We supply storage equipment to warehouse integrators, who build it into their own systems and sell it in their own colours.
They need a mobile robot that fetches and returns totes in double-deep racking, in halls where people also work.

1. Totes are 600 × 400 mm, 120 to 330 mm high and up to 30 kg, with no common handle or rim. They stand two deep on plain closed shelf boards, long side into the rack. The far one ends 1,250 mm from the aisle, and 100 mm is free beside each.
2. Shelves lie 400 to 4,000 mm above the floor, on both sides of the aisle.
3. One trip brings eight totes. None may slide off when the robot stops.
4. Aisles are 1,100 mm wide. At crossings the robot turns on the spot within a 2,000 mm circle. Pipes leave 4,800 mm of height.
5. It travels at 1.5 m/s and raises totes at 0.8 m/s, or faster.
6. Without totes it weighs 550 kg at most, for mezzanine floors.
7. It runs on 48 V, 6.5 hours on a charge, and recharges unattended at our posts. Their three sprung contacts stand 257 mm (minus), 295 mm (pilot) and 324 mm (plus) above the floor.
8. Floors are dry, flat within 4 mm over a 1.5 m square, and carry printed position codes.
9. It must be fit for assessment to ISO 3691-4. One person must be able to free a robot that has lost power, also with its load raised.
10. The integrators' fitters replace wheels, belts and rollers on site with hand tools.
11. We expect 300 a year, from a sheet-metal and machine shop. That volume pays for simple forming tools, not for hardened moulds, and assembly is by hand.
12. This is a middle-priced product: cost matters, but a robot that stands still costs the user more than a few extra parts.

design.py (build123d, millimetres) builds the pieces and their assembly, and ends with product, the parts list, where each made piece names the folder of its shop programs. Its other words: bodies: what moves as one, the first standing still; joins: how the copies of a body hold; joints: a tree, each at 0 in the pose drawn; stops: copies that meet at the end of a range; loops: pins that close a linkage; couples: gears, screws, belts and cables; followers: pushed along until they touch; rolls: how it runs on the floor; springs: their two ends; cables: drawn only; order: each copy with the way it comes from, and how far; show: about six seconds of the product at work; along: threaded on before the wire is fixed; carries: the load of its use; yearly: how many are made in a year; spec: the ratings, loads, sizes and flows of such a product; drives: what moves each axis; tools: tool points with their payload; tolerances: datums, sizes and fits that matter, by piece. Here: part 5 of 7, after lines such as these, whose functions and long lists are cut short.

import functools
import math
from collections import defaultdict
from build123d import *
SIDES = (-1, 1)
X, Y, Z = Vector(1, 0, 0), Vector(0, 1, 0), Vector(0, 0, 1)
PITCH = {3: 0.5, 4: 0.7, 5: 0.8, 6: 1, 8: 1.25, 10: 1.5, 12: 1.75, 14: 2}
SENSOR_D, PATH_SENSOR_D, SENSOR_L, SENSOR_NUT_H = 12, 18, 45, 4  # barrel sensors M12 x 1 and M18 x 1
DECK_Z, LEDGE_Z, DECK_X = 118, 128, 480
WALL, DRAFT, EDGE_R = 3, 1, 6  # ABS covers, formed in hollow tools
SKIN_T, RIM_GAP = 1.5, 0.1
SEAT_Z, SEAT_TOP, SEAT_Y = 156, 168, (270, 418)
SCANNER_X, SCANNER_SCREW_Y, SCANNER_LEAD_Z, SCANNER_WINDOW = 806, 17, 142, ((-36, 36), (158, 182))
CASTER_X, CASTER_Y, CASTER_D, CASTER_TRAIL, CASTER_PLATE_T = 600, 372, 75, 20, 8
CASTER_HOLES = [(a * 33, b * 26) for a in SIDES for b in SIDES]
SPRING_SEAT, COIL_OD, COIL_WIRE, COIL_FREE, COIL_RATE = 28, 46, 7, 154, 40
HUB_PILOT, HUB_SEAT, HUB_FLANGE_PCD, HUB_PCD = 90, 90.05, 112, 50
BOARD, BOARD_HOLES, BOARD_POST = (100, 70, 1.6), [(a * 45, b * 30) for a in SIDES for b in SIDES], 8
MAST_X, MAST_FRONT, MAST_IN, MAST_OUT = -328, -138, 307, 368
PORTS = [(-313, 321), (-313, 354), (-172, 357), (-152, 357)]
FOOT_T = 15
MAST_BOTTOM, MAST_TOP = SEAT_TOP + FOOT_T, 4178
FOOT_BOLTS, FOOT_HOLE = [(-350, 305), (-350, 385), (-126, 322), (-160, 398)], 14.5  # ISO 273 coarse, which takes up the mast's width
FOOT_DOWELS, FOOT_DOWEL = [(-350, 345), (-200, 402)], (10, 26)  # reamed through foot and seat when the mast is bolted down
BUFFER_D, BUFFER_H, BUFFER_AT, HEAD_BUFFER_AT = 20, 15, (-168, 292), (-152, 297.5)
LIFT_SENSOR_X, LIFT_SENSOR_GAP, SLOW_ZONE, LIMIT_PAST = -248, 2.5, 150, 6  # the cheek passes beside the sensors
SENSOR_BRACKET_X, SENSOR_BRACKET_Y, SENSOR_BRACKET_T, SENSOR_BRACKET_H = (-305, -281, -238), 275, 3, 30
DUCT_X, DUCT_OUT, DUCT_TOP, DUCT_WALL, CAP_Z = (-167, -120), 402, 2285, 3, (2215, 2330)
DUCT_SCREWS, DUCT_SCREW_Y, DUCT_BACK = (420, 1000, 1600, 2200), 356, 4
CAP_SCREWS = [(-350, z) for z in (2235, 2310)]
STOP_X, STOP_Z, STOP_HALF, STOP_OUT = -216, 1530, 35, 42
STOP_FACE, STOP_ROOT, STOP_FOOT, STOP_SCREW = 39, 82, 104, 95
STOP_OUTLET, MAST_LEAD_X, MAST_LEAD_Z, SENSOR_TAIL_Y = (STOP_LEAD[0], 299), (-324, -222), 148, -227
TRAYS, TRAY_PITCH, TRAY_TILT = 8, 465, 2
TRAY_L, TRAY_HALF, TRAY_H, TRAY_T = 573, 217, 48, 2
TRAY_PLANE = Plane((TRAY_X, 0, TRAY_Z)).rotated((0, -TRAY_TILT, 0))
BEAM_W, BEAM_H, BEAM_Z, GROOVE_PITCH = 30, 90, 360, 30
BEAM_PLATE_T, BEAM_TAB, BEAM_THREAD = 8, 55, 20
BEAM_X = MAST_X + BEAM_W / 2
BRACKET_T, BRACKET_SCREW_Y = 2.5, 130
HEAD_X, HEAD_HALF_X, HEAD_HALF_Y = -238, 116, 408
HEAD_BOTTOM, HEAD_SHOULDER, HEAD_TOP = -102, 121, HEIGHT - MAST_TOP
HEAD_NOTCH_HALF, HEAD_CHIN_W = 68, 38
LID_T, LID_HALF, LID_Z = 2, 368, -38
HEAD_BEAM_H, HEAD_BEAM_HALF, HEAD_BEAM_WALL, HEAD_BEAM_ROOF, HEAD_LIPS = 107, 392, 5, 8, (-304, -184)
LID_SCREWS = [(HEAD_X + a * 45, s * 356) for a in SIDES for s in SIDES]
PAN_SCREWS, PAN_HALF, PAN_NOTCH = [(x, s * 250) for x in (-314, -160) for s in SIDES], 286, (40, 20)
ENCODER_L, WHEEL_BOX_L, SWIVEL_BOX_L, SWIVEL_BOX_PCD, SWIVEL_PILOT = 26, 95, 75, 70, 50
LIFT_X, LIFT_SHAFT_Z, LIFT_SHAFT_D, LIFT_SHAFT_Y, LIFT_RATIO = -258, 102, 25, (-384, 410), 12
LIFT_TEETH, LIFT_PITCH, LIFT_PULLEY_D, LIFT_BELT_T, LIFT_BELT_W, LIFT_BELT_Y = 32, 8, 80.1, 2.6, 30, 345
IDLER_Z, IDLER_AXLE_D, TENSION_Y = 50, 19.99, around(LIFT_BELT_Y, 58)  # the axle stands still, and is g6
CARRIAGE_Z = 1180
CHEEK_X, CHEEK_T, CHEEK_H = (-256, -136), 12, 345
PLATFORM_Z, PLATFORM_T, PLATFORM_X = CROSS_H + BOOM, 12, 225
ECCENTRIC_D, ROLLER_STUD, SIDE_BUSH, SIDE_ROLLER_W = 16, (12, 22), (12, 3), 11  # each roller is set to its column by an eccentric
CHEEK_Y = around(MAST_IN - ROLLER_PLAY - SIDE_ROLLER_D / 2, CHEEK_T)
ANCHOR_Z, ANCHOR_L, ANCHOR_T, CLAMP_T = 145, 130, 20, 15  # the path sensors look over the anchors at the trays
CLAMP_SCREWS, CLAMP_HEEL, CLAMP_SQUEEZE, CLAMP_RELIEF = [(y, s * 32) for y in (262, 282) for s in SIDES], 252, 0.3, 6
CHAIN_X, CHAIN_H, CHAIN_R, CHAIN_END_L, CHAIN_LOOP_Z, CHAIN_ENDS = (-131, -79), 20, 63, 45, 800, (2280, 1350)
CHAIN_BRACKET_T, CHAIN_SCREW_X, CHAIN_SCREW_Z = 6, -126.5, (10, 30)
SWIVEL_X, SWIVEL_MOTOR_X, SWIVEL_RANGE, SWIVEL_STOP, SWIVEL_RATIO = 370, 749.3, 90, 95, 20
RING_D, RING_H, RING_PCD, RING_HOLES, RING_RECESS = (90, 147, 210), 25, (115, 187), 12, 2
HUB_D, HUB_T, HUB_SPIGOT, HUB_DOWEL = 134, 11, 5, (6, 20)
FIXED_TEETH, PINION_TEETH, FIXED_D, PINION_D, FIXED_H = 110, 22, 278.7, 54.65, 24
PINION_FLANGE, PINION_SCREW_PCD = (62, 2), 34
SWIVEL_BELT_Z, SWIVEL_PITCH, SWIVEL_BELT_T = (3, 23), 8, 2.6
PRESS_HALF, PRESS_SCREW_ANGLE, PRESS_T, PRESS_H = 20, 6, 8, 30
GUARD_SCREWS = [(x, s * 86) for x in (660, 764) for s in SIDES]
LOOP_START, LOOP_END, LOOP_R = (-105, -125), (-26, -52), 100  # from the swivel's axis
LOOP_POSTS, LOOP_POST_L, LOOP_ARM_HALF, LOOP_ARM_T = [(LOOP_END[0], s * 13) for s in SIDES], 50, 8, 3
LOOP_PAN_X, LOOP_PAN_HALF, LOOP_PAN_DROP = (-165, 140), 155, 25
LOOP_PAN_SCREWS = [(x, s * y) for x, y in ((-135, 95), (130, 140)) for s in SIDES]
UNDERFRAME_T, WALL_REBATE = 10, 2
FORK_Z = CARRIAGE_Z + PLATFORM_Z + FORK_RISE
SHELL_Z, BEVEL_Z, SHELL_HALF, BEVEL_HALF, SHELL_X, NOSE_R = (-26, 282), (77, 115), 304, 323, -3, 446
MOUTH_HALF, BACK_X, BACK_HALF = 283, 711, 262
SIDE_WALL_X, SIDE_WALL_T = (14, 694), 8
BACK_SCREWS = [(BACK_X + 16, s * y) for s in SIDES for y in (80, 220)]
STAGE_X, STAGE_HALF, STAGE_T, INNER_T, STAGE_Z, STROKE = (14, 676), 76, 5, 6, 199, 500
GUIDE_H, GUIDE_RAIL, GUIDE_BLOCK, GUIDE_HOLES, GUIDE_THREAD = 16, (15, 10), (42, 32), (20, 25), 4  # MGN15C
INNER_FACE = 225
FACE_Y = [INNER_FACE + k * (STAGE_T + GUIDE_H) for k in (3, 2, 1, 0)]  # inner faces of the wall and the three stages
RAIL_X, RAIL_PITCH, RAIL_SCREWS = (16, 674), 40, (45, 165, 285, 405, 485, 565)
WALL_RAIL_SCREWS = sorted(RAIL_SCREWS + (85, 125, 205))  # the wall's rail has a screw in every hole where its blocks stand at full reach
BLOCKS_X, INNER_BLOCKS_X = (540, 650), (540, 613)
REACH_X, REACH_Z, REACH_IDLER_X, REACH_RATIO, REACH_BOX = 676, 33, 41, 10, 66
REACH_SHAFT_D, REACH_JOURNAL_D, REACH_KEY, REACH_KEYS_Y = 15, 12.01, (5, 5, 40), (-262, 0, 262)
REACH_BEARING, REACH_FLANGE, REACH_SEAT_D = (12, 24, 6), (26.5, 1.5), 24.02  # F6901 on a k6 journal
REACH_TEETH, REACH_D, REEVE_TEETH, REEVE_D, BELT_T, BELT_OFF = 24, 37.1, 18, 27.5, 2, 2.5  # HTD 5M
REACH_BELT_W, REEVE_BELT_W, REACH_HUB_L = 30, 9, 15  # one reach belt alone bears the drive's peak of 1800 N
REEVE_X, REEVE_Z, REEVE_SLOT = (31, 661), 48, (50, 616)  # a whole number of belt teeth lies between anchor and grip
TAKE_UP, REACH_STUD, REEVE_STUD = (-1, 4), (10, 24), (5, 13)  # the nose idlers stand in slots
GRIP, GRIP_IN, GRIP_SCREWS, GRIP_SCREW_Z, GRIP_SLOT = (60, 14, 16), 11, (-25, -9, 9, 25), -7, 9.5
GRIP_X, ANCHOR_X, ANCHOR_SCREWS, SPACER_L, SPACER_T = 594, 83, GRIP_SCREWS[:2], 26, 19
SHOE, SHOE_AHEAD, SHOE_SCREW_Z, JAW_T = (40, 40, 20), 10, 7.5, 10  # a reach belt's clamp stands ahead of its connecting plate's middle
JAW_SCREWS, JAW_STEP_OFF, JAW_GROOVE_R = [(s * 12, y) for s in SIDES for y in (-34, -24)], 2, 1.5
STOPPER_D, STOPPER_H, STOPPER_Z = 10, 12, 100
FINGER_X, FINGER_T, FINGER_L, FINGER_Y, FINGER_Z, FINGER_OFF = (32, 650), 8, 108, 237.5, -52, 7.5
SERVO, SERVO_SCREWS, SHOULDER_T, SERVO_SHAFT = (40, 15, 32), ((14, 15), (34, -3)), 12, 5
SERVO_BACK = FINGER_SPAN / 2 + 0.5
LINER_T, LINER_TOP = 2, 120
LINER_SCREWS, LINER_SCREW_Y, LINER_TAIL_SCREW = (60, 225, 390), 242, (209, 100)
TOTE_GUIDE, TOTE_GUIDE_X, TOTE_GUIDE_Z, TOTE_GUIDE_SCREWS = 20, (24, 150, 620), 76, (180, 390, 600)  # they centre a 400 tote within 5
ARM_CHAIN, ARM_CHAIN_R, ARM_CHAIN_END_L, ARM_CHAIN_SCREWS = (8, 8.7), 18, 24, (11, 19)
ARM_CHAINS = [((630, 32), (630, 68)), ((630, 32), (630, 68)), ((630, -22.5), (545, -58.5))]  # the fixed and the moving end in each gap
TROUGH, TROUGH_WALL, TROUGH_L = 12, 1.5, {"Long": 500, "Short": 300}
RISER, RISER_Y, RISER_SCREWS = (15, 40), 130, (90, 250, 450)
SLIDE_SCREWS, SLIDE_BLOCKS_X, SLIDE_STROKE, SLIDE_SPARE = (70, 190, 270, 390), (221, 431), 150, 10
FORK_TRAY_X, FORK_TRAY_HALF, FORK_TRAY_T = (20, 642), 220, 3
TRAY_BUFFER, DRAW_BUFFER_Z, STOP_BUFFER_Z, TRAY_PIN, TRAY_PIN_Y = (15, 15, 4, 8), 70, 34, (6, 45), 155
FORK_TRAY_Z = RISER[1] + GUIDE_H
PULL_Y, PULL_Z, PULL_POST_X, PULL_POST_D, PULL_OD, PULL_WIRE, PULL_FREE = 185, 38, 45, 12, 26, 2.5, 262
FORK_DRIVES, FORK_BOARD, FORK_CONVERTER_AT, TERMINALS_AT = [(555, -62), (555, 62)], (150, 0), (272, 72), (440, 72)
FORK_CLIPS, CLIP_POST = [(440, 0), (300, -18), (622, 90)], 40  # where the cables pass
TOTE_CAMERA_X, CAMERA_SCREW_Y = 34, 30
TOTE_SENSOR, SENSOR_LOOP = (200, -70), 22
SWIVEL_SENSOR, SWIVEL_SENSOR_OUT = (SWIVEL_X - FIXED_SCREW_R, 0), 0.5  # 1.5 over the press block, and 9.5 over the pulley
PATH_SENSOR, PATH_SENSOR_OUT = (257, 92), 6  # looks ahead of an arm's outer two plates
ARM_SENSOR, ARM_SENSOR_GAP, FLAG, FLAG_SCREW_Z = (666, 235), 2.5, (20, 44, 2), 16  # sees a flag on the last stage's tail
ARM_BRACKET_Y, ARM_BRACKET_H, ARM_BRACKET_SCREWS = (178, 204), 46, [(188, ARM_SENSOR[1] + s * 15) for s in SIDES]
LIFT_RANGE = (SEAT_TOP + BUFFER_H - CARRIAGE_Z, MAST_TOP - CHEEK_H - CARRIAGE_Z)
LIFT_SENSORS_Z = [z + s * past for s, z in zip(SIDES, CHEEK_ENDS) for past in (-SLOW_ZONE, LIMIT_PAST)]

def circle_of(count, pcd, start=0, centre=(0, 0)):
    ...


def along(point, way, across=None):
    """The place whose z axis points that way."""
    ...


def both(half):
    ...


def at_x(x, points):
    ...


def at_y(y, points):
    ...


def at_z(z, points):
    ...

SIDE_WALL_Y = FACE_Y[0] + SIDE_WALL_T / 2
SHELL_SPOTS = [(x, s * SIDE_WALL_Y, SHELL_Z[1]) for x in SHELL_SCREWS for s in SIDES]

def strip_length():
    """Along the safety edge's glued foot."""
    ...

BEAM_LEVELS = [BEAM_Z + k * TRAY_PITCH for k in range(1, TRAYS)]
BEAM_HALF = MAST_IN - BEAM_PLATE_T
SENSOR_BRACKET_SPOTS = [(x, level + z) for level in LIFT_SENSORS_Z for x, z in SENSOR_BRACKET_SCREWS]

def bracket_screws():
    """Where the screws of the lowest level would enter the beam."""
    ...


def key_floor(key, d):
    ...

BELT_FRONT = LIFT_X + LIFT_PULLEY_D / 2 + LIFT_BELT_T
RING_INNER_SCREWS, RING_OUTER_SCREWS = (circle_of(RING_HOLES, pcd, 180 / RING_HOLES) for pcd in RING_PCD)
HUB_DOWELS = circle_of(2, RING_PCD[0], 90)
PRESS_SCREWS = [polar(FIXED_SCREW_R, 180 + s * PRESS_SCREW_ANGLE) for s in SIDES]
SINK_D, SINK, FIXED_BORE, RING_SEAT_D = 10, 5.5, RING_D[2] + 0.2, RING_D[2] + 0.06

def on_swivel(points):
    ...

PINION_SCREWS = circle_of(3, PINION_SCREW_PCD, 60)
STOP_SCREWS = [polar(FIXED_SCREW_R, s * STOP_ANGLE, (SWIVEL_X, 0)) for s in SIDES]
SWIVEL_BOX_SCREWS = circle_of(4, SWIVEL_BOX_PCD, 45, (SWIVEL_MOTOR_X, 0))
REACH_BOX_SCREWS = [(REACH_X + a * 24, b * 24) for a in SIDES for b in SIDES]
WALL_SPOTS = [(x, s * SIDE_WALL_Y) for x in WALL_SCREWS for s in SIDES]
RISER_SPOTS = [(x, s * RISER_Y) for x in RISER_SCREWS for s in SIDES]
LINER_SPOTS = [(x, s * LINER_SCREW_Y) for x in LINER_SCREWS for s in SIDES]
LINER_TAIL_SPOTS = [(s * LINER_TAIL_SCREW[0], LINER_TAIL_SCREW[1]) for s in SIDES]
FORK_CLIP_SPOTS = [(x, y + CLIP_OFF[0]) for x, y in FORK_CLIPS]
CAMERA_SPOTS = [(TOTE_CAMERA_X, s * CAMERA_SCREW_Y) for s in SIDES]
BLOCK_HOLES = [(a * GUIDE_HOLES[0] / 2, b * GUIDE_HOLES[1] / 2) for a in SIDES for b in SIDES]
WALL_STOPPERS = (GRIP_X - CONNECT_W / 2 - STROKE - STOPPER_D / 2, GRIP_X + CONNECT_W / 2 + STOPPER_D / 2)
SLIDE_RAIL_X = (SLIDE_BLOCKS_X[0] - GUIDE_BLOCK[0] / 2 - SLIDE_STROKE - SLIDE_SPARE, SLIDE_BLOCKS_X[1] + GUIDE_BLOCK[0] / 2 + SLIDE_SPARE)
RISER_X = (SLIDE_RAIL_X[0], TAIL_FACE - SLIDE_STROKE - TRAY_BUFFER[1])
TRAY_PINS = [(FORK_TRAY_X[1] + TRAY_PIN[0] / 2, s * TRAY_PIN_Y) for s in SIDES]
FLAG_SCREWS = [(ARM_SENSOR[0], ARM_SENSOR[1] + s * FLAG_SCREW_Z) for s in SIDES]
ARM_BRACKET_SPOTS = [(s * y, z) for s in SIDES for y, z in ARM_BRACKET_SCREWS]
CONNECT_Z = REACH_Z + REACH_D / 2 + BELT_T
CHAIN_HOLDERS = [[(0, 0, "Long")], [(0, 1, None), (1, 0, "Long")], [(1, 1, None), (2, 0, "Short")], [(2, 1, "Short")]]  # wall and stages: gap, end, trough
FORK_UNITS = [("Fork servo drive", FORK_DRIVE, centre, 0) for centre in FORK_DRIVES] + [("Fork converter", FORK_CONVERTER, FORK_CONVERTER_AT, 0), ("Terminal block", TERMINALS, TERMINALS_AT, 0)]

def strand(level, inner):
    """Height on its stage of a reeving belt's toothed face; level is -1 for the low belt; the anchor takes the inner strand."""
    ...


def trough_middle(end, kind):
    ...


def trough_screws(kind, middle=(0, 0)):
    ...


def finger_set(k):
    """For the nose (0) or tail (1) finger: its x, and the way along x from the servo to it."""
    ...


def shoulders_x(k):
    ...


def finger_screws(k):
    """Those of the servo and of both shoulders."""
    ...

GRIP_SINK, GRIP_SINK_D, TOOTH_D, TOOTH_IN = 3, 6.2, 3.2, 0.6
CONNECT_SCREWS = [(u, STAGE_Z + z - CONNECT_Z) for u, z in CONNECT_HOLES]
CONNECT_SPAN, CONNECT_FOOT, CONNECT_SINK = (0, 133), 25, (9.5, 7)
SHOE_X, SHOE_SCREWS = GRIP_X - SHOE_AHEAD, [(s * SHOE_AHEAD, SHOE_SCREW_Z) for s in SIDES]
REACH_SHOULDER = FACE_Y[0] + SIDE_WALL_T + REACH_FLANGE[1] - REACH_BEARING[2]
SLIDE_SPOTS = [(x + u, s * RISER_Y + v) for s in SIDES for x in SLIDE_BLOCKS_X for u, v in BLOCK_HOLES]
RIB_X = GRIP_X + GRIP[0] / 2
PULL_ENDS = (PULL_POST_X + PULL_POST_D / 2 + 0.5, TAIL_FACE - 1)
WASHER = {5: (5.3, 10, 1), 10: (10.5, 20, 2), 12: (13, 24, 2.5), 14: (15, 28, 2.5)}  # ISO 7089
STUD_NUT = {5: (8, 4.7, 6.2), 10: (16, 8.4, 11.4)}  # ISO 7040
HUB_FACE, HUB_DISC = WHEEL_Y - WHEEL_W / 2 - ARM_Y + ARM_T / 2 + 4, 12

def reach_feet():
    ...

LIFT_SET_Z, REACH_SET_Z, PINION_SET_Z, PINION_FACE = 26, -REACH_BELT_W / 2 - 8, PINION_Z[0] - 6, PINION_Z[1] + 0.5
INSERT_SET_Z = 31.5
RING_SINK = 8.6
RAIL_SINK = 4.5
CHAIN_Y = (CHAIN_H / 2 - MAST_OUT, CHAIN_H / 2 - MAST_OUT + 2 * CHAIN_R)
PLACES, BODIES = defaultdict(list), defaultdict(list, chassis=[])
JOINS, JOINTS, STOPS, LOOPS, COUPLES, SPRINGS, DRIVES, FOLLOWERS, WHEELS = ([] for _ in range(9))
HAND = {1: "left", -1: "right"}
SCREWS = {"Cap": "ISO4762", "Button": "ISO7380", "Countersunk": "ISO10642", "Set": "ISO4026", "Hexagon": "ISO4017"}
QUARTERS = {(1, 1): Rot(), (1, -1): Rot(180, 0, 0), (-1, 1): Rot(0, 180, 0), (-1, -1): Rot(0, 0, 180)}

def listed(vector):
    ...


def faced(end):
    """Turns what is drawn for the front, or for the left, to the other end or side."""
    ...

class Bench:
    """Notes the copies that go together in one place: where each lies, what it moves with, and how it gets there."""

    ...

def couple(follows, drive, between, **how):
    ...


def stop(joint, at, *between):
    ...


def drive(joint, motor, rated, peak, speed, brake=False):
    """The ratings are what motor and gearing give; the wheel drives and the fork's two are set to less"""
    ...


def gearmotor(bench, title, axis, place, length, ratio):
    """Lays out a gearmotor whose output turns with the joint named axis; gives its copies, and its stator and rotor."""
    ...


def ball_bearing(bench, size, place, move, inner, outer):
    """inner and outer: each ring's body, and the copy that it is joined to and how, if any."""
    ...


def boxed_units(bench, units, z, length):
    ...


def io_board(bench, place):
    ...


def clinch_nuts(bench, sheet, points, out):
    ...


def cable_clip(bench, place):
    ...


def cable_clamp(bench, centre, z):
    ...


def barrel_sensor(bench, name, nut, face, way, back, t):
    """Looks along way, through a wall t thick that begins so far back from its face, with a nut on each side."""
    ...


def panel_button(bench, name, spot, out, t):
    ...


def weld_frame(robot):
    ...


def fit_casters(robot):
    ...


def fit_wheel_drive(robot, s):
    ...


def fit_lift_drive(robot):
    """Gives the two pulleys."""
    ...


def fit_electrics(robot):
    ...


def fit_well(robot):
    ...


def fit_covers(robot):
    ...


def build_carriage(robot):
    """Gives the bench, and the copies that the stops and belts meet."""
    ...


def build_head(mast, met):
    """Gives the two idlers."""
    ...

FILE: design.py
def raise_mast(robot, pulleys):
    """Gives the copies of the carriage that the fork meets."""
    mast, feet = robot.aside(), {}
    mast.step([mast.copy("Left column"), mast.copy("Right column")])
    for s in SIDES:
        feet[s] = mast.put("Column foot", Pos(0, 0, SEAT_TOP + FOOT_T / 2) * QUARTERS[1, s], Z * -30)
        mast.screws("Cap", 10, 40, [(x, s * y, SEAT_TOP) for x, y in PORTS], -Z)
    for number, z in enumerate(LIFT_SENSORS_Z, 1):
        holder = mast.aside(shift=Pos(0, 0, z) * QUARTERS[1, -1])
        face = CHEEK_Y[0] - LIFT_SENSOR_GAP
        holder.put("Sensor bracket")
        barrel_sensor(holder, "Proximity sensor", "Sensor nut", (LIFT_SENSOR_X, face, 0), Y, face - SENSOR_BRACKET_Y - SENSOR_BRACKET_T, SENSOR_BRACKET_T)
        mast.fit(f"lift sensor {number}", holder, Y * 80)
    mast.screws("Cap", 4, 8, at_y(SENSOR_BRACKET_T - MAST_IN, SENSOR_BRACKET_SPOTS), Y)
    for level, z in enumerate(BEAM_LEVELS, 1):
        beam = mast.aside(shift=Pos(BEAM_X, 0, z))
        beam.put("Cross beam")
        beam.put_all("Slot nut", [Pos(-BEAM_W / 2, 0, k * GROOVE_PITCH) for k in (0, 1)], Y * 480)
        for s in SIDES:
            beam.put("Beam end plate", along((0, s * MAST_IN, 0), -s * Y, X), s * Y * 20)
            beam.screws("Countersunk", 8, 25, [(0, s * MAST_IN, k * GROOVE_PITCH) for k in SIDES], s * Y)
        mast.fit(f"cross beam {level}", beam, X * -90)
        for s in SIDES:
            mast.screws("Cap", 6, 16, [(BEAM_X, s * BEAM_HALF, z + k * BEAM_TAB) for k in SIDES], -s * Y)
    carriage, met = build_carriage(robot)
    mast.fit("carriage", carriage, Z * (MAST_TOP - CARRIAGE_Z + 20))
    idlers = build_head(mast, met)
    for s in SIDES:
        stop("lift", LIFT_RANGE[0], met["beam"], robot.put("Lift buffer", Pos(BUFFER_AT[0], s * BUFFER_AT[1], SEAT_TOP), Z * 30))
    robot.fit("mast", mast, Z * 300)
    bolts = [(x, s * y) for x, y in FOOT_BOLTS for s in SIDES]
    robot.put_all("Washer M12", [Pos(p) for p in at_z(MAST_BOTTOM, bolts)], Z * 20)
    robot.screws("Cap", 12, 30, at_z(MAST_BOTTOM + WASHER[12][2], bolts), Z)
    for k, s in enumerate(SIDES, 1):
        for x, y in FOOT_DOWELS:
            robot.put("Foot dowel", Pos(x, s * y, SEAT_Z), Z * 40, press=[f"Mast seat-{k}", feet[s]])
    for s in SIDES:
        belt = robot.lay("Lift belt", along((LIFT_X, s * LIFT_BELT_Y, LIFT_SHAFT_Z), Y, Z))
        couple(f"{HAND[s]} lift idler", "lift shaft", [idlers[s], pulleys[s]], belt=belt)
        clamp = robot.put("Belt clamp", Pos(BELT_FRONT, 0, CARRIAGE_Z + ANCHOR_Z) * QUARTERS[1, s], s * Y * -210, X * 300, body="carriage")
        robot.screws("Cap", 10, 35, [(BELT_FRONT + ANCHOR_T, s * y, CARRIAGE_Z + ANCHOR_Z + z) for y, z in CLAMP_SCREWS], X, "carriage")
    couple("lift shaft", "lift", [pulleys[1], clamp], belt=belt, ratio=-360 / (LIFT_TEETH * LIFT_PITCH))
    return met


def dress_mast(robot):
    duct = robot.put("Cable duct", Location(), X * 60)
    robot.put("Duct plug", Pos(0, 0, DUCT_TOP), Z * 30, press=[duct])
    robot.screws("Button", 4, 12, [(MAST_FRONT + DUCT_WALL, -DUCT_SCREW_Y, z) for z in DUCT_SCREWS], X)
    for y, top, body in zip(CHAIN_Y, CHAIN_ENDS, ("chassis", "carriage")):
        robot.put("Energy chain end", Pos(0, y, top), Y * 40, body=body)
        robot.screws("Cap", 4, 25, [(CHAIN_SCREW_X, y + CHAIN_H / 2, top - z) for z in CHAIN_SCREW_Z], Y, body)
    robot.put("Duct cap", Location(), Y * -80)
    robot.screws("Button", 4, 6, at_x(MAST_X - SKIN_T, CAP_SCREWS), -X)
    for s in SIDES:
        housing = robot.aside(shift=along((STOP_X, s * MAST_OUT, STOP_Z), s * Y, X))
        housing.put("Button housing")
        panel_button(housing, "Stop button", (0, 0, STOP_OUT), Z, SKIN_T)
        robot.fit(f"{HAND[s]} stop button", housing, s * Y * 50)
        robot.screws("Button", 4, 6, [(STOP_X, s * (MAST_OUT + SKIN_T), STOP_Z + k * STOP_SCREW) for k in SIDES], s * Y)

    head = robot.aside(shift=Pos(0, 0, MAST_TOP))
    for a in SIDES:
        head.put_all("Spacer M5x100", [along((x, y, 0), -Z) for x, y in PAN_SCREWS if a * (x - HEAD_X) > 0], Z * -20, a * X * 60)
    pan = head.put("Head pan", Pos(0, 0, HEAD_BOTTOM), Z * -20, X * 240)
    head.put("Grommet", along((LIFT_SENSOR_X, SENSOR_TAIL_Y, HEAD_BOTTOM), -Z), Z * -15, snap=[pan])
    head.screws("Button", 5, 10, at_z(HEAD_BOTTOM, PAN_SCREWS), -Z)
    head.put_all("Spacer M5x40", [Pos(*p, HEAD_BEAM_H) for p in LID_SCREWS], Z * 30)
    for a, s in QUARTERS:
        head.put("Head chin", Pos(HEAD_X + a * (HEAD_NOTCH_HALF + HEAD_CHIN_W / 2)) * faced(s), s * Y * 40, glue=[f"{HAND[s].title()} column-1"])
    head.put("Head cover", Location(), Z * 270)
    head.put("Head lid", Location(), Z * 210)
    head.screws("Button", 5, 12, at_z(HEAD_TOP, LID_SCREWS), Z)
    robot.steps += head.steps

    for level in range(1, TRAYS):
        rise = Z * level * TRAY_PITCH
        shelf = robot.aside(shift=Pos(rise) * Location(TRAY_PLANE))
        shelf.put("Tray bracket", Location(), Z * -100, weld=[shelf.put("Tray")])
        robot.fit(f"tray {level}", shelf, X * -650)
        robot.screws("Button", 6, 10, [p + rise - X * BRACKET_T for p in bracket_screws()], -X)


def guide(bench, name, place, screws, blocks, body, d_length):
    """A rail along its place's x, with two blocks that move with body."""
    rail = bench.aside(shift=place)
    span = RAIL_X if name == "Arm" else SLIDE_RAIL_X
    rail.step([rail.copy(f"{name} rail", Pos(sum(span) / 2))] + [rail.copy(f"{name} rail block", Pos(x), body) for x in blocks], Z * 70)
    rail.screws("Cap", *d_length, [(x, 0, GUIDE_RAIL[1] - RAIL_SINK) for x in screws], Z)
    bench.steps += rail.steps


def idler(bench, title, name, spot, out, d, t):
    """Its stud of size d goes through a plate t thick."""
    place = along(spot, out)
    _, wheel = bench.step([bench.copy(f"{title} idler stud", place), bench.copy(f"{title} idler", place, name)], out * 35)
    bench.put(f"Washer M{d}", along(Vector(spot) - out * t, -out), out * -20)
    bench.put(f"Stud nut M{d}", along(Vector(spot) - out * (t + WASHER[d][2]), -out), out * -20)
    bench.joint(name, "hinge", bench.body, Vector(spot) + out * 7, Y)
    return wheel


def belt_grip(bench, spot, out, up, row, length, body=None):
    """A grip whose slot opens toward out, with the belt's back toward up."""
    grip = bench.put("Belt grip", along(spot, up, out.cross(up)), out * 30, body=body)
    bench.screws("Cap", 3, length, [Vector(spot) + X * u + up * GRIP_SCREW_Z + out * (GRIP[1] - GRIP_SINK) for u in row], out, body)
    return grip

def chain_holder(bench, s, k, which):
    """On the wall (0) or a stage: the fixed (0) or the moving (1) end of an energy chain, and its trough."""
    (gap, _, kind), = [holder for holder in CHAIN_HOLDERS[k] if holder[1] == which]
    end, out = ARM_CHAINS[gap][which], Y * (s if which else -s)
    spot = lambda p, off=0: Vector(p[0], s * (FACE_Y[k] + which * STAGE_T), STAGE_Z + p[1]) + out * off
    bench.put("Arm chain end", along(spot(end), out, X), out * 30)
    bench.screws("Button", 3, 8, [spot(end, 3) + X * u for u in ARM_CHAIN_SCREWS], out)
    if kind:
        middle = trough_middle(end, kind)
        bench.put(f"{kind} trough", Pos(spot(middle)) * faced(out.Y), out * 30)
        bench.screws("Button", 3, 6, [spot(p, TROUGH_WALL) for p in trough_screws(kind, middle)], out)


def fit_fingers(arm, s):
    for k, title in enumerate(("nose", "tail")):
        (x, way), name, out = finger_set(k), f"{HAND[s]} {title} finger", s * Y
        pivot, hand = Vector(x, s * FINGER_Y, STAGE_Z + FINGER_Z), arm.aside()
        root = pivot - X * way * SERVO_BACK
        finger = hand.put("Finger", Pos(pivot) * faced(s), body=name)
        hand.put("Finger pivot", along(pivot, X, -out), X * -40, body=name, glue=[finger])
        for u in shoulders_x(k):
            hand.put("Finger shoulder", Pos(u, pivot.Y, pivot.Z) * faced(s), X * math.copysign(20, u - x))
        servo = hand.step([hand.copy("Finger servo", Pos(root) * faced(way)), hand.copy("Finger servo shaft", along(root, way * s * Z, way * X), name)], way * X * -30)
        hand.screws("Set", 3, 10, [pivot - out * 12], -out, name)
        arm.fit(name, hand, out * 40)
        arm.screws("Button", 3, 16, [(u, s * (INNER_FACE + STAGE_T - INNER_T), STAGE_Z + z) for u, z in finger_screws(k)], -out)
        arm.joint(name, "hinge", arm.body, pivot, s * X, range=(0, 90))
        drive(name, servo, 1.2, 2.5, 300)


def build_arm(fork, s, pulley):
    """One side wall with its three stages; gives the bench, and the buffer that draws the tray home."""
    side, out, arm = HAND[s], s * Y, fork.aside()
    bodies = ["fork"] + [f"{side} {stage} arm" for stage in ("outer", "middle", "inner")]
    slides = [None, "reach" if s > 0 else bodies[1]] + bodies[2:]
    face = lambda k, x, z, off=0: Vector(x, s * (FACE_Y[k] + off), STAGE_Z + z)
    belt_at = lambda k, x, z, width: along(face(k, x, z, -BELT_OFF - width / 2), Y, X)
    arm.put("Side wall", Pos(0, s * SIDE_WALL_Y))
    stoppers = arm.put_all("Stopper", [along((x, s * FACE_Y[0], STOPPER_Z), -out) for x in WALL_STOPPERS], out * -20)
    wheel = idler(arm, "Reach", f"{side} reach idler", (REACH_IDLER_X, s * FACE_Y[0], REACH_Z), -out, REACH_STUD[0], SIDE_WALL_T)
    reach_belt = arm.lay("Reach belt", belt_at(0, REACH_IDLER_X, REACH_Z - STAGE_Z, REACH_BELT_W))
    couple(f"{side} reach idler", "reach shaft", [wheel, pulley], belt=reach_belt)

    belt = anchor = None
    for k, (title, level) in enumerate((("Outer", -1), ("Middle", 1), ("Inner", 0)), 1):
        blocks, carrier, stage = BLOCKS_X if level else INNER_BLOCKS_X, arm.aside(bodies[k - 1]), arm.aside(bodies[k])
        guide(carrier, "Arm", along(face(k - 1, 0, 0), -out, X), WALL_RAIL_SCREWS if k == 1 else RAIL_SCREWS, blocks, bodies[k], (3, 10))
        if level:
            anchor_at, up = face(k - 1, ANCHOR_X, strand(level, True), -SPACER_T), -level * Z
            carrier.put("Anchor spacer", along(anchor_at + X * sum(ANCHOR_SCREWS) / 2, up, up.cross(out)), out * -30)
        chain_holder(carrier, s, k - 1, 0)
        arm.steps += carrier.steps
        t = STAGE_T if level else INNER_T
        stage.put(f"{title} arm plate", Pos(face(k, 0, 0, STAGE_T - t / 2)))
        chain_holder(stage, s, k, 1)
        if level:
            for x, end in zip(REEVE_X, ("nose", "tail")):
                idler(stage, "Reeving", f"{bodies[k]} {end} idler", face(k, x, level * REEVE_Z), -out, REEVE_STUD[0], STAGE_T)
        if k == 1:
            link_at = Vector(GRIP_X, s * (FACE_Y[k] + STAGE_T), CONNECT_Z)
            link = stage.put("Connecting plate", Pos(link_at) * faced(s), out * 30)
            stage.screws("Cap", 5, 12, [link_at + p for p in at_y(s * (GRIP[1] - CONNECT_SINK[1]), CONNECT_SCREWS)], out)
            buffer = stage.put("Tray buffer", along((RIB_X, link_at.Y + s * GRIP[1] / 2, DRAW_BUFFER_Z), X), X * 20)
            shoe_at = link_at - X * SHOE_AHEAD
            stage.put("Belt shoe", Pos(shoe_at) * faced(s), out * -30)
            stage.screws("Cap", 5, 16, [shoe_at + p for p in at_y(s * (GRIP[1] - CONNECT_SINK[1]), SHOE_SCREWS)], out)
        else:
            grip = belt_grip(stage, face(k, GRIP_X, strand(2 * k - 5, False), STAGE_T), out, (2 * k - 5) * Z, GRIP_SCREWS, 16)
            couple(slides[k], slides[k - 1], [grip, anchor], belt=belt, ratio=1)
        if not level:
            fit_fingers(stage, s)
            inside = s * (INNER_FACE + STAGE_T - INNER_T)
            stage.put("Arm flag", along((ARM_SENSOR[0], inside, ARM_SENSOR[1]), -out, X), out * -20)
            stage.screws("Button", 3, 6, at_y(inside - s * FLAG[2], FLAG_SCREWS), -out)
        arm.fit(bodies[k], stage, out * -50)
        fixed = arm.aside(bodies[k])
        fixed.screws("Button", 3, 8, [face(k, x + u, v) for x in blocks for u, v in BLOCK_HOLES], -out)
        if k == 1:
            jaw = fixed.put("Belt jaw", Pos(shoe_at) * faced(s), out * -60)
            fixed.screws("Cap", 5, 20, [shoe_at + (u, s * v, -JAW_T) for u, v in JAW_SCREWS], -Z)
        if level:
            anchor = belt_grip(fixed, anchor_at, -out, up, ANCHOR_SCREWS, 35, bodies[k - 1])
            belt = fixed.lay("Reeving belt", belt_at(k, REEVE_X[0], level * REEVE_Z, REEVE_BELT_W))
        arm.steps += fixed.steps
        arm.joint(slides[k], "slide", bodies[k - 1], face(k, sum(blocks) / 2, 0, STAGE_T), -X, bodies[k], range=(0, STROKE))

    turn = 360 / (REACH_TEETH * 5)
    if s > 0:
        couple("reach shaft", "reach", [pulley, jaw], belt=reach_belt, ratio=-turn)
    else:
        couple(slides[1], "reach shaft", [jaw, pulley], belt=reach_belt, ratio=-1 / turn)
    for at, stopper in zip((STROKE, 0), stoppers):
        stop(slides[1], at, link, stopper)
    return arm, buffer


def fit_fork_tray(fork, frame):
    buffers, pins = [], []
    for s, spot in zip(SIDES, TRAY_PINS):
        fork.put("Tray riser", Pos(0, s * RISER_Y), Z * 70)
        guide(fork, "Tray", Pos(0, s * RISER_Y, RISER[1]), SLIDE_SCREWS, SLIDE_BLOCKS_X, "fork tray", (3, 10))
        buffers.append(fork.put("Tray buffer", along((RISER_X[1], s * RISER_Y, STOP_BUFFER_Z), X), X * 20))
        pins.append(fork.put("Tray stop pin", Pos(*spot, -UNDERFRAME_T), Z * 50, press=[frame]))
        fork.put("Spring post", Pos(PULL_POST_X, s * PULL_Y), Z * 70)
    fork.screws("Cap", 5, 20, at_z(-UNDERFRAME_T, RISER_SPOTS), -Z)
    tray = fork.put("Fork tray", Pos(0, 0, FORK_TRAY_Z), Z * 220, body="fork tray")
    fork.screws("Countersunk", 3, 6, at_z(FORK_TRAY_Z + FORK_TRAY_T, SLIDE_SPOTS), Z, "fork tray")
    for s in SIDES:
        ends = [Vector(x, s * PULL_Y, PULL_Z) for x in PULL_ENDS]
        spring = fork.put("Tray spring", along(ends[0], X), Z * -14, s * Y * 130)
        SPRINGS.append({"copy": spring, "from": ["fork", fork.spot(ends[0])], "to": ["fork tray", fork.spot(ends[1])]})
    fork.joint("fork tray", "slide", "fork", (SLIDE_BLOCKS_X[0], 0, FORK_TRAY_Z), -X, range=(0, SLIDE_STROKE))
    for buffer, pin in zip(buffers, pins):
        stop("fork tray", SLIDE_STROKE, tray, buffer)
        stop("fork tray", 0, tray, pin)
    return tray


def mount_fork(robot, met):
    fork, under = robot.aside("fork", Pos(0, 0, FORK_Z)), -UNDERFRAME_T
    frame = fork.put("Underframe")
    hub = fork.put("Swivel hub", Pos(SWIVEL_X, 0, under - HUB_T), Z * -40)
    for spot in on_swivel(HUB_DOWELS):
        fork.put("Hub dowel", Pos(*spot, -HUB_DOWEL[1]), Z * 30, press=[frame, hub])
    stop_screws = fork.screws("Cap", 8, 10, at_z(under, STOP_SCREWS), -Z)

    fork.put("Photoelectric sensor", Pos(*TOTE_SENSOR, SENSOR_L - 12), Z * 60)
    fork.put("Swivel sensor", along((*SWIVEL_SENSOR, under - SWIVEL_SENSOR_OUT), -Z), Z * 60)
    fork.put_all("Sensor nut", [Pos(*p) for p in (TOTE_SENSOR, SWIVEL_SENSOR)], Z * 45)

    down = along((SWIVEL_MOTOR_X, 0, 0), -Z, X)
    parts, motor = gearmotor(fork, "Swivel", "swivel pinion", down, SWIVEL_BOX_L, SWIVEL_RATIO)
    fork.step(parts, Z * 60)
    fork.put_all("Washer M5", [along(p, -Z) for p in at_z(under, SWIVEL_BOX_SCREWS)], Z * -15)
    fork.screws("Cap", 5, 20, at_z(under - WASHER[5][2], SWIVEL_BOX_SCREWS), -Z)
    pinion = fork.put("Swivel pinion", down, Z * -50, body="swivel pinion")
    fork.screws("Set", 4, 6, [(SWIVEL_MOTOR_X + 15, 0, -PINION_SET_Z)], X, "swivel pinion")
    fork.joint("swivel", "hinge", "carriage", (SWIVEL_X, 0, under - HUB_T - RING_H / 2), Z, "fork", range=both(SWIVEL_RANGE))
    fork.joint("swivel pinion", "hinge", "fork", (SWIVEL_MOTOR_X, 0, 0), Z)
    drive("swivel", motor, 110, 330, 90, brake=True)

    centre, turning = Vector(REACH_X, 0, REACH_Z), "reach shaft"
    key_top = key_floor(REACH_KEY, REACH_SHAFT_D) + REACH_KEY[1]
    key_at = lambda y: Pos(centre + (0, y, key_top - REACH_KEY[1]))
    parts, motor = gearmotor(fork, "Reach", turning, Pos(centre) * Rot(0, 180, 0), REACH_BOX / 2, REACH_RATIO)
    fork.step(parts, Z * 240)
    fork.screws("Cap", 5, 20, at_z(under, REACH_BOX_SCREWS), -Z)
    keyed = fork.aside(turning)
    shaft = keyed.put("Reach shaft", Pos(centre))
    keyed.put("Reach key", key_at(0), Z * 15)
    fork.fit("keyed reach shaft", keyed, Y * 620)
    pulleys = {}
    for s in SIDES:
        place = along(centre + s * Y * (FACE_Y[0] - BELT_OFF - REACH_BELT_W / 2), s * Y, Z)
        fork.put("Reach key", key_at(s * REACH_KEYS_Y[2]), Z * 15, body=turning)
        pulleys[s] = fork.put("Reach pulley", place, s * Y * 70, body=turning)
        fork.screws("Set", 4, 6, [(place * Pos(key_top + 6, 0, REACH_SET_Z)).position], Z, turning)
    fork.joint(turning, "hinge", "fork", centre, Y)
    drive("reach", motor, 600, 1800, 530, brake=True)  # at the first stage; the fingers go three times as far, with a third of the force

    boxed_units(fork, FORK_UNITS, 0, 12)
    io_board(fork, Pos(*FORK_BOARD))
    fork.put("Tote camera", Pos(TOTE_CAMERA_X), Z * 60)
    fork.screws("Cap", 4, 16, at_z(under, CAMERA_SPOTS), -Z)
    for spot in FORK_CLIP_SPOTS:
        fork.put(f"Spacer M3x{CLIP_POST}", Pos(*spot), Z * 50)
        cable_clip(fork, Pos(*spot, CLIP_POST))
    tray = fit_fork_tray(fork, frame)
    for s in reversed(SIDES):
        arm, buffer = build_arm(fork, s, pulleys[s])
        fork.fit(f"{HAND[s]} arm", arm, s * Y * 110)
    FOLLOWERS.append({"joint": "fork tray", "between": [tray, buffer], "toward": 1})
    fork.screws("Cap", 5, 20, at_z(under, WALL_SPOTS), -Z)
    for s in SIDES:
        seat = along((REACH_X, s * REACH_SHOULDER, REACH_Z), s * Y, -X)
        ball_bearing(fork, "F6901", seat, s * Y * 20, [turning, shaft, "press"], ["fork"])
        fork.put("Reach circlip", seat * Pos(0, 0, REACH_BEARING[2]), s * Y * 20, body=turning)
    back = fork.aside()
    clinch_nuts(back, back.put("Back wall"), at_x(BACK_X + TRAY_T, LINER_TAIL_SPOTS + ARM_BRACKET_SPOTS), X)
    for s in SIDES:
        holder, face = back.aside(shift=Pos(0, 0, ARM_SENSOR[1]) * QUARTERS[1, s]), INNER_FACE + STAGE_T - INNER_T - FLAG[2] - ARM_SENSOR_GAP
        holder.put("Arm sensor bracket")
        barrel_sensor(holder, "Arm sensor", "Sensor nut", (ARM_SENSOR[0], face, 0), Y, face - ARM_BRACKET_Y[1], SENSOR_BRACKET_T)
        back.fit(f"{HAND[s]} arm sensor", holder, X * -40)
    back.screws("Button", 5, 8, at_x(BACK_X - SENSOR_BRACKET_T, ARM_BRACKET_SPOTS), -X)
    fork.fit("back wall", back, Z * 300)
    fork.screws("Button", 4, 10, at_z(TRAY_T, BACK_SCREWS), Z)
    for s in SIDES:
        panel = fork.aside()
        clinch_nuts(panel, panel.put(f"{HAND[s].title()} liner"), [(x, s * LINER_SCREW_Y, LINER_T) for x in LINER_SCREWS], Z)
        panel.put("Tote guide", Pos(0, 0, TOTE_GUIDE_Z) * QUARTERS[1, s], s * Y * -50)
        panel.screws("Button", 5, 12, [(x, s * (INNER_FACE + LINER_T), TOTE_GUIDE_Z) for x in TOTE_GUIDE_SCREWS], s * Y)
        barrel_sensor(panel, "Path sensor", "Path sensor nut", (STAGE_X[0] - PATH_SENSOR_OUT, s * PATH_SENSOR[0], PATH_SENSOR[1]), -X, PATH_SENSOR_OUT, LINER_T)
        fork.fit(f"{HAND[s]} liner", panel, X * -730)
    fork.screws("Button", 5, 16, at_z(under, LINER_SPOTS), -Z)
    fork.screws("Button", 5, 8, at_x(BACK_X - LINER_T, LINER_TAIL_SPOTS), -X)
    cover = fork.aside()
    shell = cover.put("Fork shell")
    for s in SIDES:
        cover.put("Shell lip", Pos(SHELL_X + WALL / 2 - RIM_GAP, 0, 0) * faced(s), X * -20, glue=[shell])
    fork.fit("fork cover", cover, Z * 330)
    fork.screws("Button", 4, 10, SHELL_SPOTS, Z)

    swivel = robot.aside("carriage", Pos(SWIVEL_X, 0, CARRIAGE_Z + PLATFORM_Z))
    belt = swivel.lay("Swivel belt", Pos(0, 0, sum(SWIVEL_BELT_Z) / 2), "fork")
    press = swivel.put("Press block", Location(), Z * 60)
    swivel.screws("Cap", 5, 35, at_z(FIXED_H + PRESS_T - SINK, PRESS_SCREWS), Z)
    robot.steps += swivel.steps
    robot.fit("fork", fork, Z * 80)
    robot.screws("Cap", 8, 40, at_z(CARRIAGE_Z + PLATFORM_Z - RING_RECESS + RING_SINK, on_swivel(RING_INNER_SCREWS)), -Z, "fork", 160)
    rim = robot.aside("swivel pinion", Pos(0, 0, FORK_Z) * down * Pos(0, 0, PINION_FACE))
    rim.put("Pinion flange", Location(), Z * 40)
    rim.screws("Button", 4, 10, at_z(PINION_FLANGE[1], PINION_SCREWS), Z)
    robot.steps += rim.steps
    for k, screw in zip(SIDES, stop_screws):
        stop("swivel", k * SWIVEL_STOP, screw, press)
    couple("swivel pinion", "swivel", [pinion, met["pulley"]], belt=belt, ratio=-FIXED_TEETH / PINION_TEETH)
    robot.put("Pinion guard", Pos(0, 0, FORK_Z + under), Z * -60, body="fork")
    robot.screws("Button", 4, 10, at_z(FORK_Z + under - SKIN_T, GUARD_SCREWS), -Z, "fork")


LOOP_ARM_Z, LOOP_ROOF_Z = FORK_Z - UNDERFRAME_T - LOOP_POST_L, CARRIAGE_Z + PLATFORM_Z - PLATFORM_T


def fit_cable_loop(robot):
    turning, fixed = (robot.aside(body, Pos(SWIVEL_X)) for body in ("fork", "carriage"))
    turning.put_all(f"Spacer M5x{LOOP_POST_L}", [along(p, -Z) for p in at_z(FORK_Z - UNDERFRAME_T, LOOP_POSTS)], Z * -150)
    turning.put("Loop arm", Pos(0, 0, LOOP_ARM_Z), Z * -130)
    turning.screws("Button", 5, 10, at_z(LOOP_ARM_Z - LOOP_ARM_T, LOOP_POSTS), -Z, travel=130)
    cable_clamp(turning, LOOP_END, LOOP_ARM_Z - LOOP_ARM_T)
    cable_clamp(fixed, LOOP_START, LOOP_ROOF_Z)
    fixed.put_all(f"Spacer M5x{LOOP_PAN_DROP}", [along(p, -Z) for p in at_z(LOOP_ROOF_Z, LOOP_PAN_SCREWS)], Z * -130)
    fixed.put("Loop pan", Pos(0, 0, LOOP_ROOF_Z - LOOP_PAN_DROP), Z * -100)
    fixed.screws("Button", 5, 10, at_z(LOOP_ROOF_Z - LOOP_PAN_DROP - LID_T, LOOP_PAN_SCREWS), -Z)
    robot.steps += turning.steps + fixed.steps


def assemble():
    robot = Bench("chassis")
    weld_frame(robot)
    fit_casters(robot)
    for s in SIDES:
        fit_wheel_drive(robot, s)
    pulleys = fit_lift_drive(robot)
    fit_electrics(robot)
    fit_well(robot)
    met = raise_mast(robot, pulleys)
    fit_covers(robot)
    dress_mast(robot)
    mount_fork(robot, met)
    fit_cable_loop(robot)
    return robot.steps


ORDER = assemble()


def copies(piece, name):
    return [place * piece for place in PLACES[name]]


# ---------------------------------------------------------------- parts list

GREY, SILVER, SLATE, DARK, ORANGE = "#b9babc", "#c6c7c9", "#6c6d70", "#4b4b4d", "#c2450a"
PLATE, SHEET, PROFILE, ALLOY, BENT_ALLOY = "mild steel S235", "steel DC01", "aluminium 6063-T6", "aluminium 6061-T6", "aluminium 5052-H32"
MADE = [
    (PLATE, f"{GREY} paint", ["Base plate", "Side rail", "Rear web", "Middle web", "Front web", "Bearing web", "Mast seat", "Hinge cheek", "Wheel house", "Skirt",
                              "Front deck", "Rear deck", "Front slot wall", "Rear slot wall", "Battery bearer", "Column foot", "Pivot lug", "Panel tab"]),
    (PLATE, f"{SLATE} paint", ["Carriage cheek", "Carriage beam", "Carriage boom", "Boom gusset", "Carriage nose", "Swivel platform", "Chain bracket", "Belt anchor", "Beam strap"]),
    (PLATE, "zinc steel", ["Swing arm", "Pivot tube", "Adjusting arm", "Battery bridge", "Button plate", "Sensor bracket", "Pinion flange", "Belt clamp", "Loop arm",
                           "Arm flag", "Arm sensor bracket"]),
    (BENT_ALLOY, f"{DARK} paint", ["Tray", "Bottom tray", "Tray bracket"]),
    (ALLOY, f"{DARK} paint", ["Tray boss"]),
    (SHEET, f"{GREY} paint", ["Left side panel", "Right side panel", "Well tub", "Well lid", "Hump end", "Hump cap", "Hatch", "Duct cap"]),
    (SHEET, f"{DARK} paint", ["Button housing"]),
    (PROFILE, f"{SILVER} paint", ["Left column", "Right column", "Cable duct"]),
    (PROFILE, "aluminium", ["Cross beam", "Head beam", "Bumper rail", "Tray riser", "Long trough", "Short trough"]),
    (ALLOY, "aluminium", ["Beam end plate", "Fixed pulley", "Press block", "Swivel hub", "Underframe", "Side wall", "Outer arm plate",
                          "Middle arm plate", "Belt grip", "Anchor spacer", "Connecting plate", "Belt shoe", "Belt jaw"]),
    (ALLOY, f"{SLATE} paint", ["Inner arm plate"]),
    (BENT_ALLOY, f"{GREY} paint", ["Head lid", "Head pan", "Back wall", "Left liner", "Right liner"]),
    (BENT_ALLOY, f"{SLATE} paint", ["Pinion guard"]),
    (BENT_ALLOY, "aluminium", ["Fork tray", "Electrical plate", "Loop pan"]),
    ("steel C45", "blackened steel", ["Lift shaft", "Reach shaft", "Idler axle", "Hinge pin", "Pivot pin", "Finger", "Finger pivot"]),
    ("brass C360", "brass", ["Contact sleeve"]),
    ("phosphor bronze", "bronze", ["Finger shoulder"]),
    ("copper", "nickel", ["Contact bar", "Return bar"]),
    ("ABS", f"{GREY} plastic", ["Rear hood", "Front cover", "Head cover", "Head chin"]),
    ("ABS", f"{ORANGE} plastic", ["Fork shell", "Shell lip"]),
    ("phenolic laminate", "black plastic", ["Charging block"]),
    ("acetal (POM)", f"{GREY} plastic", ["Tote guide"]),
    ("acrylic", "#ffffff plastic", ["Light lens"]),
    ("rubber EPDM", "black rubber", ["Duct plug"]),
    ("spring steel", "steel", ["Tray spring"]),
    ("FR4", "green plastic", ["IO board"])]


def thread(points, way, d, depth, male=False, pitch=None):
    return [{"male": male, "d": d, "pitch": pitch or PITCH[d], "from": listed(p), "to": listed(Vector(p) + way * depth)} for p in points]


def stud(d, length, pitch=None, z=0):
    return thread([(0, 0, z)], -Z, d, length, True, pitch)


def bought(sold_as, grams, finish="steel", material="steel", threads=None):
    return {"bought": sold_as, "grams": grams, "finish": finish, "material": material, **({"threads": threads} if threads else {})}


def gearmotor_parts(title, sold_as, grams, case_threads=None, output_threads=None):
    parts = ("reducer", "reducer output", "motor stator", "motor rotor", "motor encoder", "motor brake")
    looks = (("aluminium", "aluminium", case_threads), ("steel", "steel", output_threads), ("black paint", "steel"), ("steel", "steel"), ("black plastic", "PA6"), ("black paint", "steel"))
    return {f"{title} {part}": bought(sold_as, g, *look) for part, g, look in zip(parts, grams, looks)}


def electric(sold_as, grams, finish="black plastic", material="ABS", threads=None):
    return bought(sold_as, grams, finish, material, threads)


DRIVE_WHEEL = "drive wheel 200 x 56, polyurethane 92 A on a steel centre, 500 kg"
CASTER = "twin-wheel swivel caster 75, polyurethane, 450 kg"
ABSORBER = f"coil-over shock absorber 178 mm, spring {COIL_WIRE} x {COIL_OD} x {COIL_FREE}, {COIL_RATE} N/mm"
FLANGE_UNIT, SLEWING_RING = "flange bearing unit UCFL205", "crossed-roller bearing RU148G UU, sealed"
ARM_GUIDE, TRAY_GUIDE = "linear guide MGN15, 658 rail with two C blocks", "linear guide MGN15, 422 rail with two C blocks"
FINGER_SERVO = "slim bus servo 24 V 15 W, steel gears, 1.2 N m, with encoder"
IDLERS = {"Reach": (REACH_TEETH, REACH_D, REACH_STUD, REACH_BELT_W), "Reeving": (REEVE_TEETH, REEVE_D, REEVE_STUD, REEVE_BELT_W)}
IDLER_GRAMS = {"Reach": (85, 50), "Reeving": (18, 8)}  # wheel and stud
SPACERS = [(3, BOARD_POST), (3, CLIP_POST), (5, LOOP_PAN_DROP), (5, 40), (5, LOOP_POST_L), (5, 90), (5, 100)]
BUTTON_THREAD = thread([(0, 0, 0)], -Z, 22, 14, True, 1)
set_hole = lambda z, r, d, length: thread([(r, 0, z)], X, d, length)

BOUGHT = {
    **gearmotor_parts("Wheel", "servo gearmotor 48 V 750 W, planetary wheel reducer 15:1 with sealed output bearings, 2.4 N m brake, encoder", (3600, 1700, 2100, 900, 200, 700),
                      thread(at_z(0, circle_of(6, HUB_FLANGE_PCD, 90)), -Z, 6, 10), thread(at_z(HUB_FACE, circle_of(6, HUB_PCD)), -Z, 8, 18)),
    **gearmotor_parts("Lift", "servo gearmotor 48 V 1500 W, right-angle planetary reducer 12:1 on feet, with hollow shaft 25, 12 N m brake, multi-turn encoder", (6400, 1300, 5000, 1900, 300, 1300)),
    **gearmotor_parts("Swivel", "servo gearmotor 48 V 400 W, planetary reducer 20:1, 1.3 N m brake, absolute encoder", (850, 330, 800, 350, 120, 350),
                      thread(at_z(0, circle_of(4, SWIVEL_BOX_PCD, 45)), -Z, 5, 12)),
    **gearmotor_parts("Reach", "servo gearmotor 48 V 400 W, right-angle planetary reducer 10:1 with hollow shaft 15, 1.3 N m brake, absolute encoder", (950, 260, 800, 350, 120, 350),
                      thread(reach_feet(), -Z, 5, 12.5)),
    "Wheel rim": bought(DRIVE_WHEEL, 3100),
    "Tyre": bought(DRIVE_WHEEL, 570, "#2b2b2b plastic", "polyurethane"),
    "Caster plate": bought(CASTER, 620, "blackened steel", threads=thread(at_z(DECK_Z, CASTER_HOLES), -Z, 8, CASTER_PLATE_T)),
    "Caster fork": bought(CASTER, 640, "blackened steel"),
    "Caster wheel": bought(CASTER, 260, "#4a160c plastic", "polyurethane"),
    "Absorber body": bought(ABSORBER, 480, "black paint"),
    "Absorber rod": bought(ABSORBER, 270),
    "Absorber spring": bought(ABSORBER, 450, "red paint", "spring steel"),
    "Bearing flange": bought(FLANGE_UNIT, 450, "#2f4f6f paint", "cast iron"),
    "Bearing insert": bought(FLANGE_UNIT, 180, threads=set_hole(INSERT_SET_Z, 12.5, 6, 4.5)),
    "Swivel outer ring": bought(SLEWING_RING, 2900),
    "Swivel inner ring": bought(SLEWING_RING, 2000),
    "Pivot bush": bought("flanged bush ISO 2795 16 x 22 x 20, oil-filled sintered bronze", 30, "bronze", "phosphor bronze"),
    "Load roller": bought("eccentric stud track roller 60 x 20, M12, cast polyamide tread, 2000 N, sealed", 300, threads=stud(ROLLER_STUD[0], ROLLER_STUD[1] - CHEEK_T + 1, z=1 - CHEEK_T)),
    "Side roller": bought("track roller 18 x 11 on an eccentric bush with hexagon, bore 6, polyamide tread, sealed", 18),
    "Lift pulley": bought("timing pulley HTD 32-8M-30, bore 25 with keyway", 1250, "blackened steel", threads=set_hole(LIFT_SET_Z, 15.7, 6, 11)),
    "Lift idler": bought("flanged idler pulley HTD 32-8M-30, bored for two 6204", 330, "aluminium", "aluminium"),
    "Reach pulley": bought("timing pulley HTD 24-5M-30 with one flange, bore 15 with keyway", 85, "aluminium", "aluminium", set_hole(REACH_SET_Z, 9.7, 4, 5.6)),
    "Swivel pinion": bought("timing pulley HTD 22-8M-20 with one flange, bore 14 with keyway", 140, "aluminium", "aluminium",
                            set_hole(PINION_SET_Z, 9.2, 4, 5.6) + thread(at_z(PINION_FACE, PINION_SCREWS), -Z, 4, 10)),
    **{f"{title} idler{part}": bought(f"idler pulley HTD {teeth}-5M-{width:02} on ball bearings, with M{size[0]} x {size[1]} stud", grams, *look) for title, (teeth, _, size, width) in IDLERS.items()
       for part, grams, look in zip(("", " stud"), IDLER_GRAMS[title], (("aluminium", "aluminium"), ("steel", "steel", stud(*size))))},
    "Lift belt": bought("open-ended timing belt HTD 8M-30, steel cord, cut to 1063 teeth", 1650, "black rubber", "rubber"),
    "Swivel belt": bought("endless timing belt HTD 1320-8M-20, polyurethane with steel cord", 170, "black rubber", "rubber"),
    "Reach belt": bought("endless timing belt HTD 1390-5M-30, polyurethane with steel cord", 185, "black rubber", "rubber"),
    "Reeving belt": bought("endless timing belt HTD 1350-5M-09, polyurethane with steel cord", 55, "black rubber", "rubber"),
    "Lift key": bought("parallel key DIN 6885 A 8x7x36", 15),
    "Reach key": bought("parallel key DIN 6885 A 5x5x40", 8),
    "Arm rail": bought(ARM_GUIDE, 690),
    "Tray rail": bought(TRAY_GUIDE, 440),
    **{f"{title} rail block": bought(sold_as, 59, threads=thread(at_z(GUIDE_H, BLOCK_HOLES), -Z, 3, GUIDE_THREAD)) for title, sold_as in (("Arm", ARM_GUIDE), ("Tray", TRAY_GUIDE))},
    "Finger servo": electric(FINGER_SERVO, 48, "black paint", "aluminium", thread([(-back, -SERVO[1] / 2, z) for back, z in SERVO_SCREWS], Y, 3, SERVO[1])),
    "Finger servo shaft": bought(FINGER_SERVO, 6),
    **{f"{title} buffer": bought("polyurethane buffer 20 x 15, 90 A, M6 stud", 10, "black rubber", "rubber", stud(6, 6)) for title in ("Lift", "Head")},

    "Tray buffer": bought("polyurethane buffer 15 x 15, 70 A, 80 N/mm, M4 stud", 5, "black rubber", "rubber", stud(*TRAY_BUFFER[2:])),
    "Stopper": bought("steel stop pin 10 x 12 with a urethane coat, M5 stud", 6, "black rubber", threads=stud(5, 5)),
    "Spring post": bought("spring anchor post 12 x 47, M8", 44, threads=stud(8, UNDERFRAME_T)),
    "Slot nut": bought("slot 8 nut bar, 336 long, two M6", 210, "zinc steel", threads=thread([(2.2, s * BRACKET_SCREW_Y, 0) for s in SIDES], X, 6, 6.2)),
    **{f"Spacer M{d}x{length}": bought(f"hexagon spacer M{d} x {length}, male-female", round(0.017 * d * d * length, 1), "zinc steel",
                                       threads=stud(d, {3: 3, 5: 6}[d]) + thread([(0, 0, length)], -Z, d, 2 * d)) for d, length in SPACERS},
    "Energy chain end": bought("end bracket of an energy chain 20 x 52, R63, with strain relief", 38, "black plastic", "PA6"),
    "Arm chain end": bought("end bracket of an energy chain 8 x 8.7, R18", 1, "black plastic", "PA6"),
    "Bumper cap": bought("end cap for a safety edge 32 x 22, self-adhesive", 8, f"{GREY} plastic", "ABS"),
    "Bumper strip": electric(f"safety edge 32 x 22, two-wire 8k2, self-adhesive, {strip_length():.0f} long", 750, "black rubber", "rubber EPDM"),
    "Battery": electric("LiFePO4 battery pack 48 V 88 Ah, 150 A, with BMS protection, a charge port that its wake input opens, thermistors and CAN", 48000, "#30343a paint", "steel"),
    "Main fuse": electric("fuse 125 A 80 V in holder", 150),
    "Charge fuse": electric("fuse 80 A 80 V in holder", 150),
    "Converter fuse": electric("fuse 15 A 80 V in holder", 120),
    "Contactor": electric("DC contactor 150 A, 24 V coil, with precharge and mirror contact", 430),
    "Isolator": electric("battery isolator switch 48 V 150 A", 280),
    "Busbar block": electric("two-pole distribution block 48 V 150 A, with branch fuses and signal terminals", 260),
    "Terminal block": electric("spring terminal block 24 V 6 A, 16 poles", 30, f"{GREY} plastic", "PA6"),
    "Converter": electric("DC-DC converter 48 V to 24 V 300 W and 12 V 60 W", 620, "aluminium", "aluminium"),
    "Fork converter": electric("DC-DC converter 48 V to 24 V 150 W, with two fused outputs and loop-through terminals", 220, "aluminium", "aluminium"),
    "Brake resistor": electric("brake resistor 2 ohm 300 W", 330, "aluminium", "aluminium"),
    "Wheel servo drive": electric("servo drive 48 V 25 A, 60 A peak, CAN, STO, brake output", 650, "black paint", "aluminium"),
    "Lift servo drive": electric("servo drive 48 V 40 A, 120 A peak, CAN, STO, brake output, dynamic brake, chopper", 950, "black paint", "aluminium"),
    "Fork servo drive": electric("servo drive 48 V 12 A, 36 A peak, CAN, STO, brake output", 280, "black paint", "aluminium"),
    "Main computer": electric("fanless robot computer 24 V 30 W, with inertial unit, CAN, and Wi-Fi on an antenna socket", 1100, "aluminium", "aluminium"),
    "Safety controller": electric("two-channel safety controller 24 V 5 W, with speed monitor, two instant and one delayed output pair, and buzzer", 450, "yellow plastic"),
    "Laser scanner": electric("safety laser scanner 24 V 4 W, 270 degrees", 170, f"{SILVER} plastic", threads=thread([(0, s * SCANNER_SCREW_Y, 0) for s in SIDES], Z, 4, 8)),
    "Floor camera": electric("floor code camera with ring light, 24 V 6 W", 260, "black paint", "aluminium"),
    "Tote camera": electric("tote code and depth camera with light, 24 V 6 W", 190, "black paint", "aluminium", thread([(0, s * CAMERA_SCREW_Y, 0) for s in SIDES], Z, 4, 8)),
    **{name: electric(sold_as, 25, "nickel", "brass", stud(SENSOR_D, SENSOR_L - 3, 1)) for name, sold_as in (
        ("Proximity sensor", "inductive sensor M12 x 1, flush, 24 V PNP, 4 mm"),
        ("Swivel sensor", "inductive sensor M12 x 1, flush, 24 V PNP, 3 mm on all metals"),
        ("Arm sensor", "fail-safe inductive sensor M12 x 1, 24 V, 4 mm, two OSSD outputs, PL d"),
        ("Photoelectric sensor", "photoelectric sensor M12 x 1 with background suppression, 24 V PNP, settable to 120 mm"))},
    "Path sensor": electric("laser distance sensor M18 x 1, class 1, 24 V PNP, settable to 1500 mm", 45, "nickel", "brass", stud(PATH_SENSOR_D, SENSOR_L - 3, 1)),
    **{name: bought(f"thin lock nut M{d} x 1", grams, "nickel", "brass", thread([(0, 0, 0)], Z, d, SENSOR_NUT_H, pitch=1))
       for name, d, grams in (("Sensor nut", SENSOR_D, 4), ("Path sensor nut", PATH_SENSOR_D, 8))},
    "Grommet": bought("rubber grommet for a 14 hole in 2 mm sheet", 1, "black rubber", "rubber EPDM"),
    "Cable clip": bought("nylon P-clip for a bundle 24 x 9.5, M3", 1, "black plastic", "PA6"),
    "Cable clamp": bought("two-part strain relief clamp for three cables 6 to 8, rubber-lined, M4", 6, "black plastic", "PA6"),
    "Bonded nut": bought("adhesive-mount nut M3 on a 12 x 30 base", 3, "zinc steel", threads=thread([(0, 0, 0)], Z, 3, 4.5)),
    "Circlip": bought("retaining ring DIN 471 20 x 1.2", 2, "blackened steel", "spring steel") | {"flexible": True},
    "Reach circlip": bought("retaining ring DIN 471 12 x 1", 0.5, "blackened steel", "spring steel") | {"flexible": True},
    "Antenna": electric("Wi-Fi patch antenna 2.4 and 5 GHz, self-adhesive", 12),
    "Stop button": electric("emergency stop button 22 mm, two NC contacts, 24 V", 55, "#e8402a plastic", threads=BUTTON_THREAD),
    "Reset button": electric("reset push button 22 mm, 24 V", 30, f"{SILVER} plastic", threads=BUTTON_THREAD),
    "Key switch": electric("power selector switch 22 mm, 24 V", 40, f"{SILVER} plastic", threads=BUTTON_THREAD),
    "Release switch": electric("key switch 22 mm, three positions, 24 V 6 A", 50, f"{SILVER} plastic", threads=BUTTON_THREAD),
    "Release button": electric("hold-to-run push button 22 mm, 24 V 6 A", 30, f"{SILVER} plastic", threads=BUTTON_THREAD),
    "Service socket": electric("two-pole panel socket 22 mm with cap, 24 V 10 A", 25, threads=BUTTON_THREAD),
    "Button nut": bought("panel nut M22 x 1", 4, "black plastic", "PA6", thread([(0, 0, 0)], -Z, 22, 5, pitch=1)),
    "Light strip": electric("LED strip 24 V 2 W, white, self-adhesive", 6, "#ffffff plastic", "silicone"),
    **{f"Bearing 6204 {ring} ring": {"bought": "BEARING 6204"} for ring in ("inner", "outer")},
    **{f"Bearing F6901 {ring} ring": bought("flanged ball bearing F6901-2RS, 12 x 24 x 6", g) for ring, g in (("inner", 3), ("outer", 9))},
    **{name: {"bought": f"ISO2338 {d}x{length}"} for name, (d, length) in (("Foot dowel", FOOT_DOWEL), ("Hub dowel", HUB_DOWEL), ("Tray stop pin", TRAY_PIN))},
    "Roller nut": {"bought": "ISO4035 M12"},
    "Lock nut": {"bought": "ISO4032 M8"},
    "Jam nut": {"bought": "ISO4032 M10"},
    "Clinch nut": {"bought": "CLINCH M5"},
    "Pin clip": {"bought": "DIN6799 9"},
    "Pivot clip": {"bought": "DIN6799 12"},
    **{f"{name} M{d}": {"bought": f"{standard} M{d}"} for name, standard, sizes in (("Washer", "ISO7089", WASHER), ("Stud nut", "ISO7040", STUD_NUT)) for d in sizes},
    **{name: {"bought": f"{SCREWS[name.split()[0]]} {name.split()[-1]}"} for name in PLACES if " screw M" in name}}

PIECES = {name: {"folder": name.lower().replace(" ", "_"), "material": material, "finish": finish} for material, finish, names in MADE for name in names} | BOUGHT
PIECES["Idler axle"]["threads"] = thread([(-IDLER_AXLE_D / 2, 0, y - LIFT_BELT_Y) for y in TENSION_Y], X, 8, IDLER_AXLE_D)

# ---------------------------------------------------------------- cables

CABLES = []
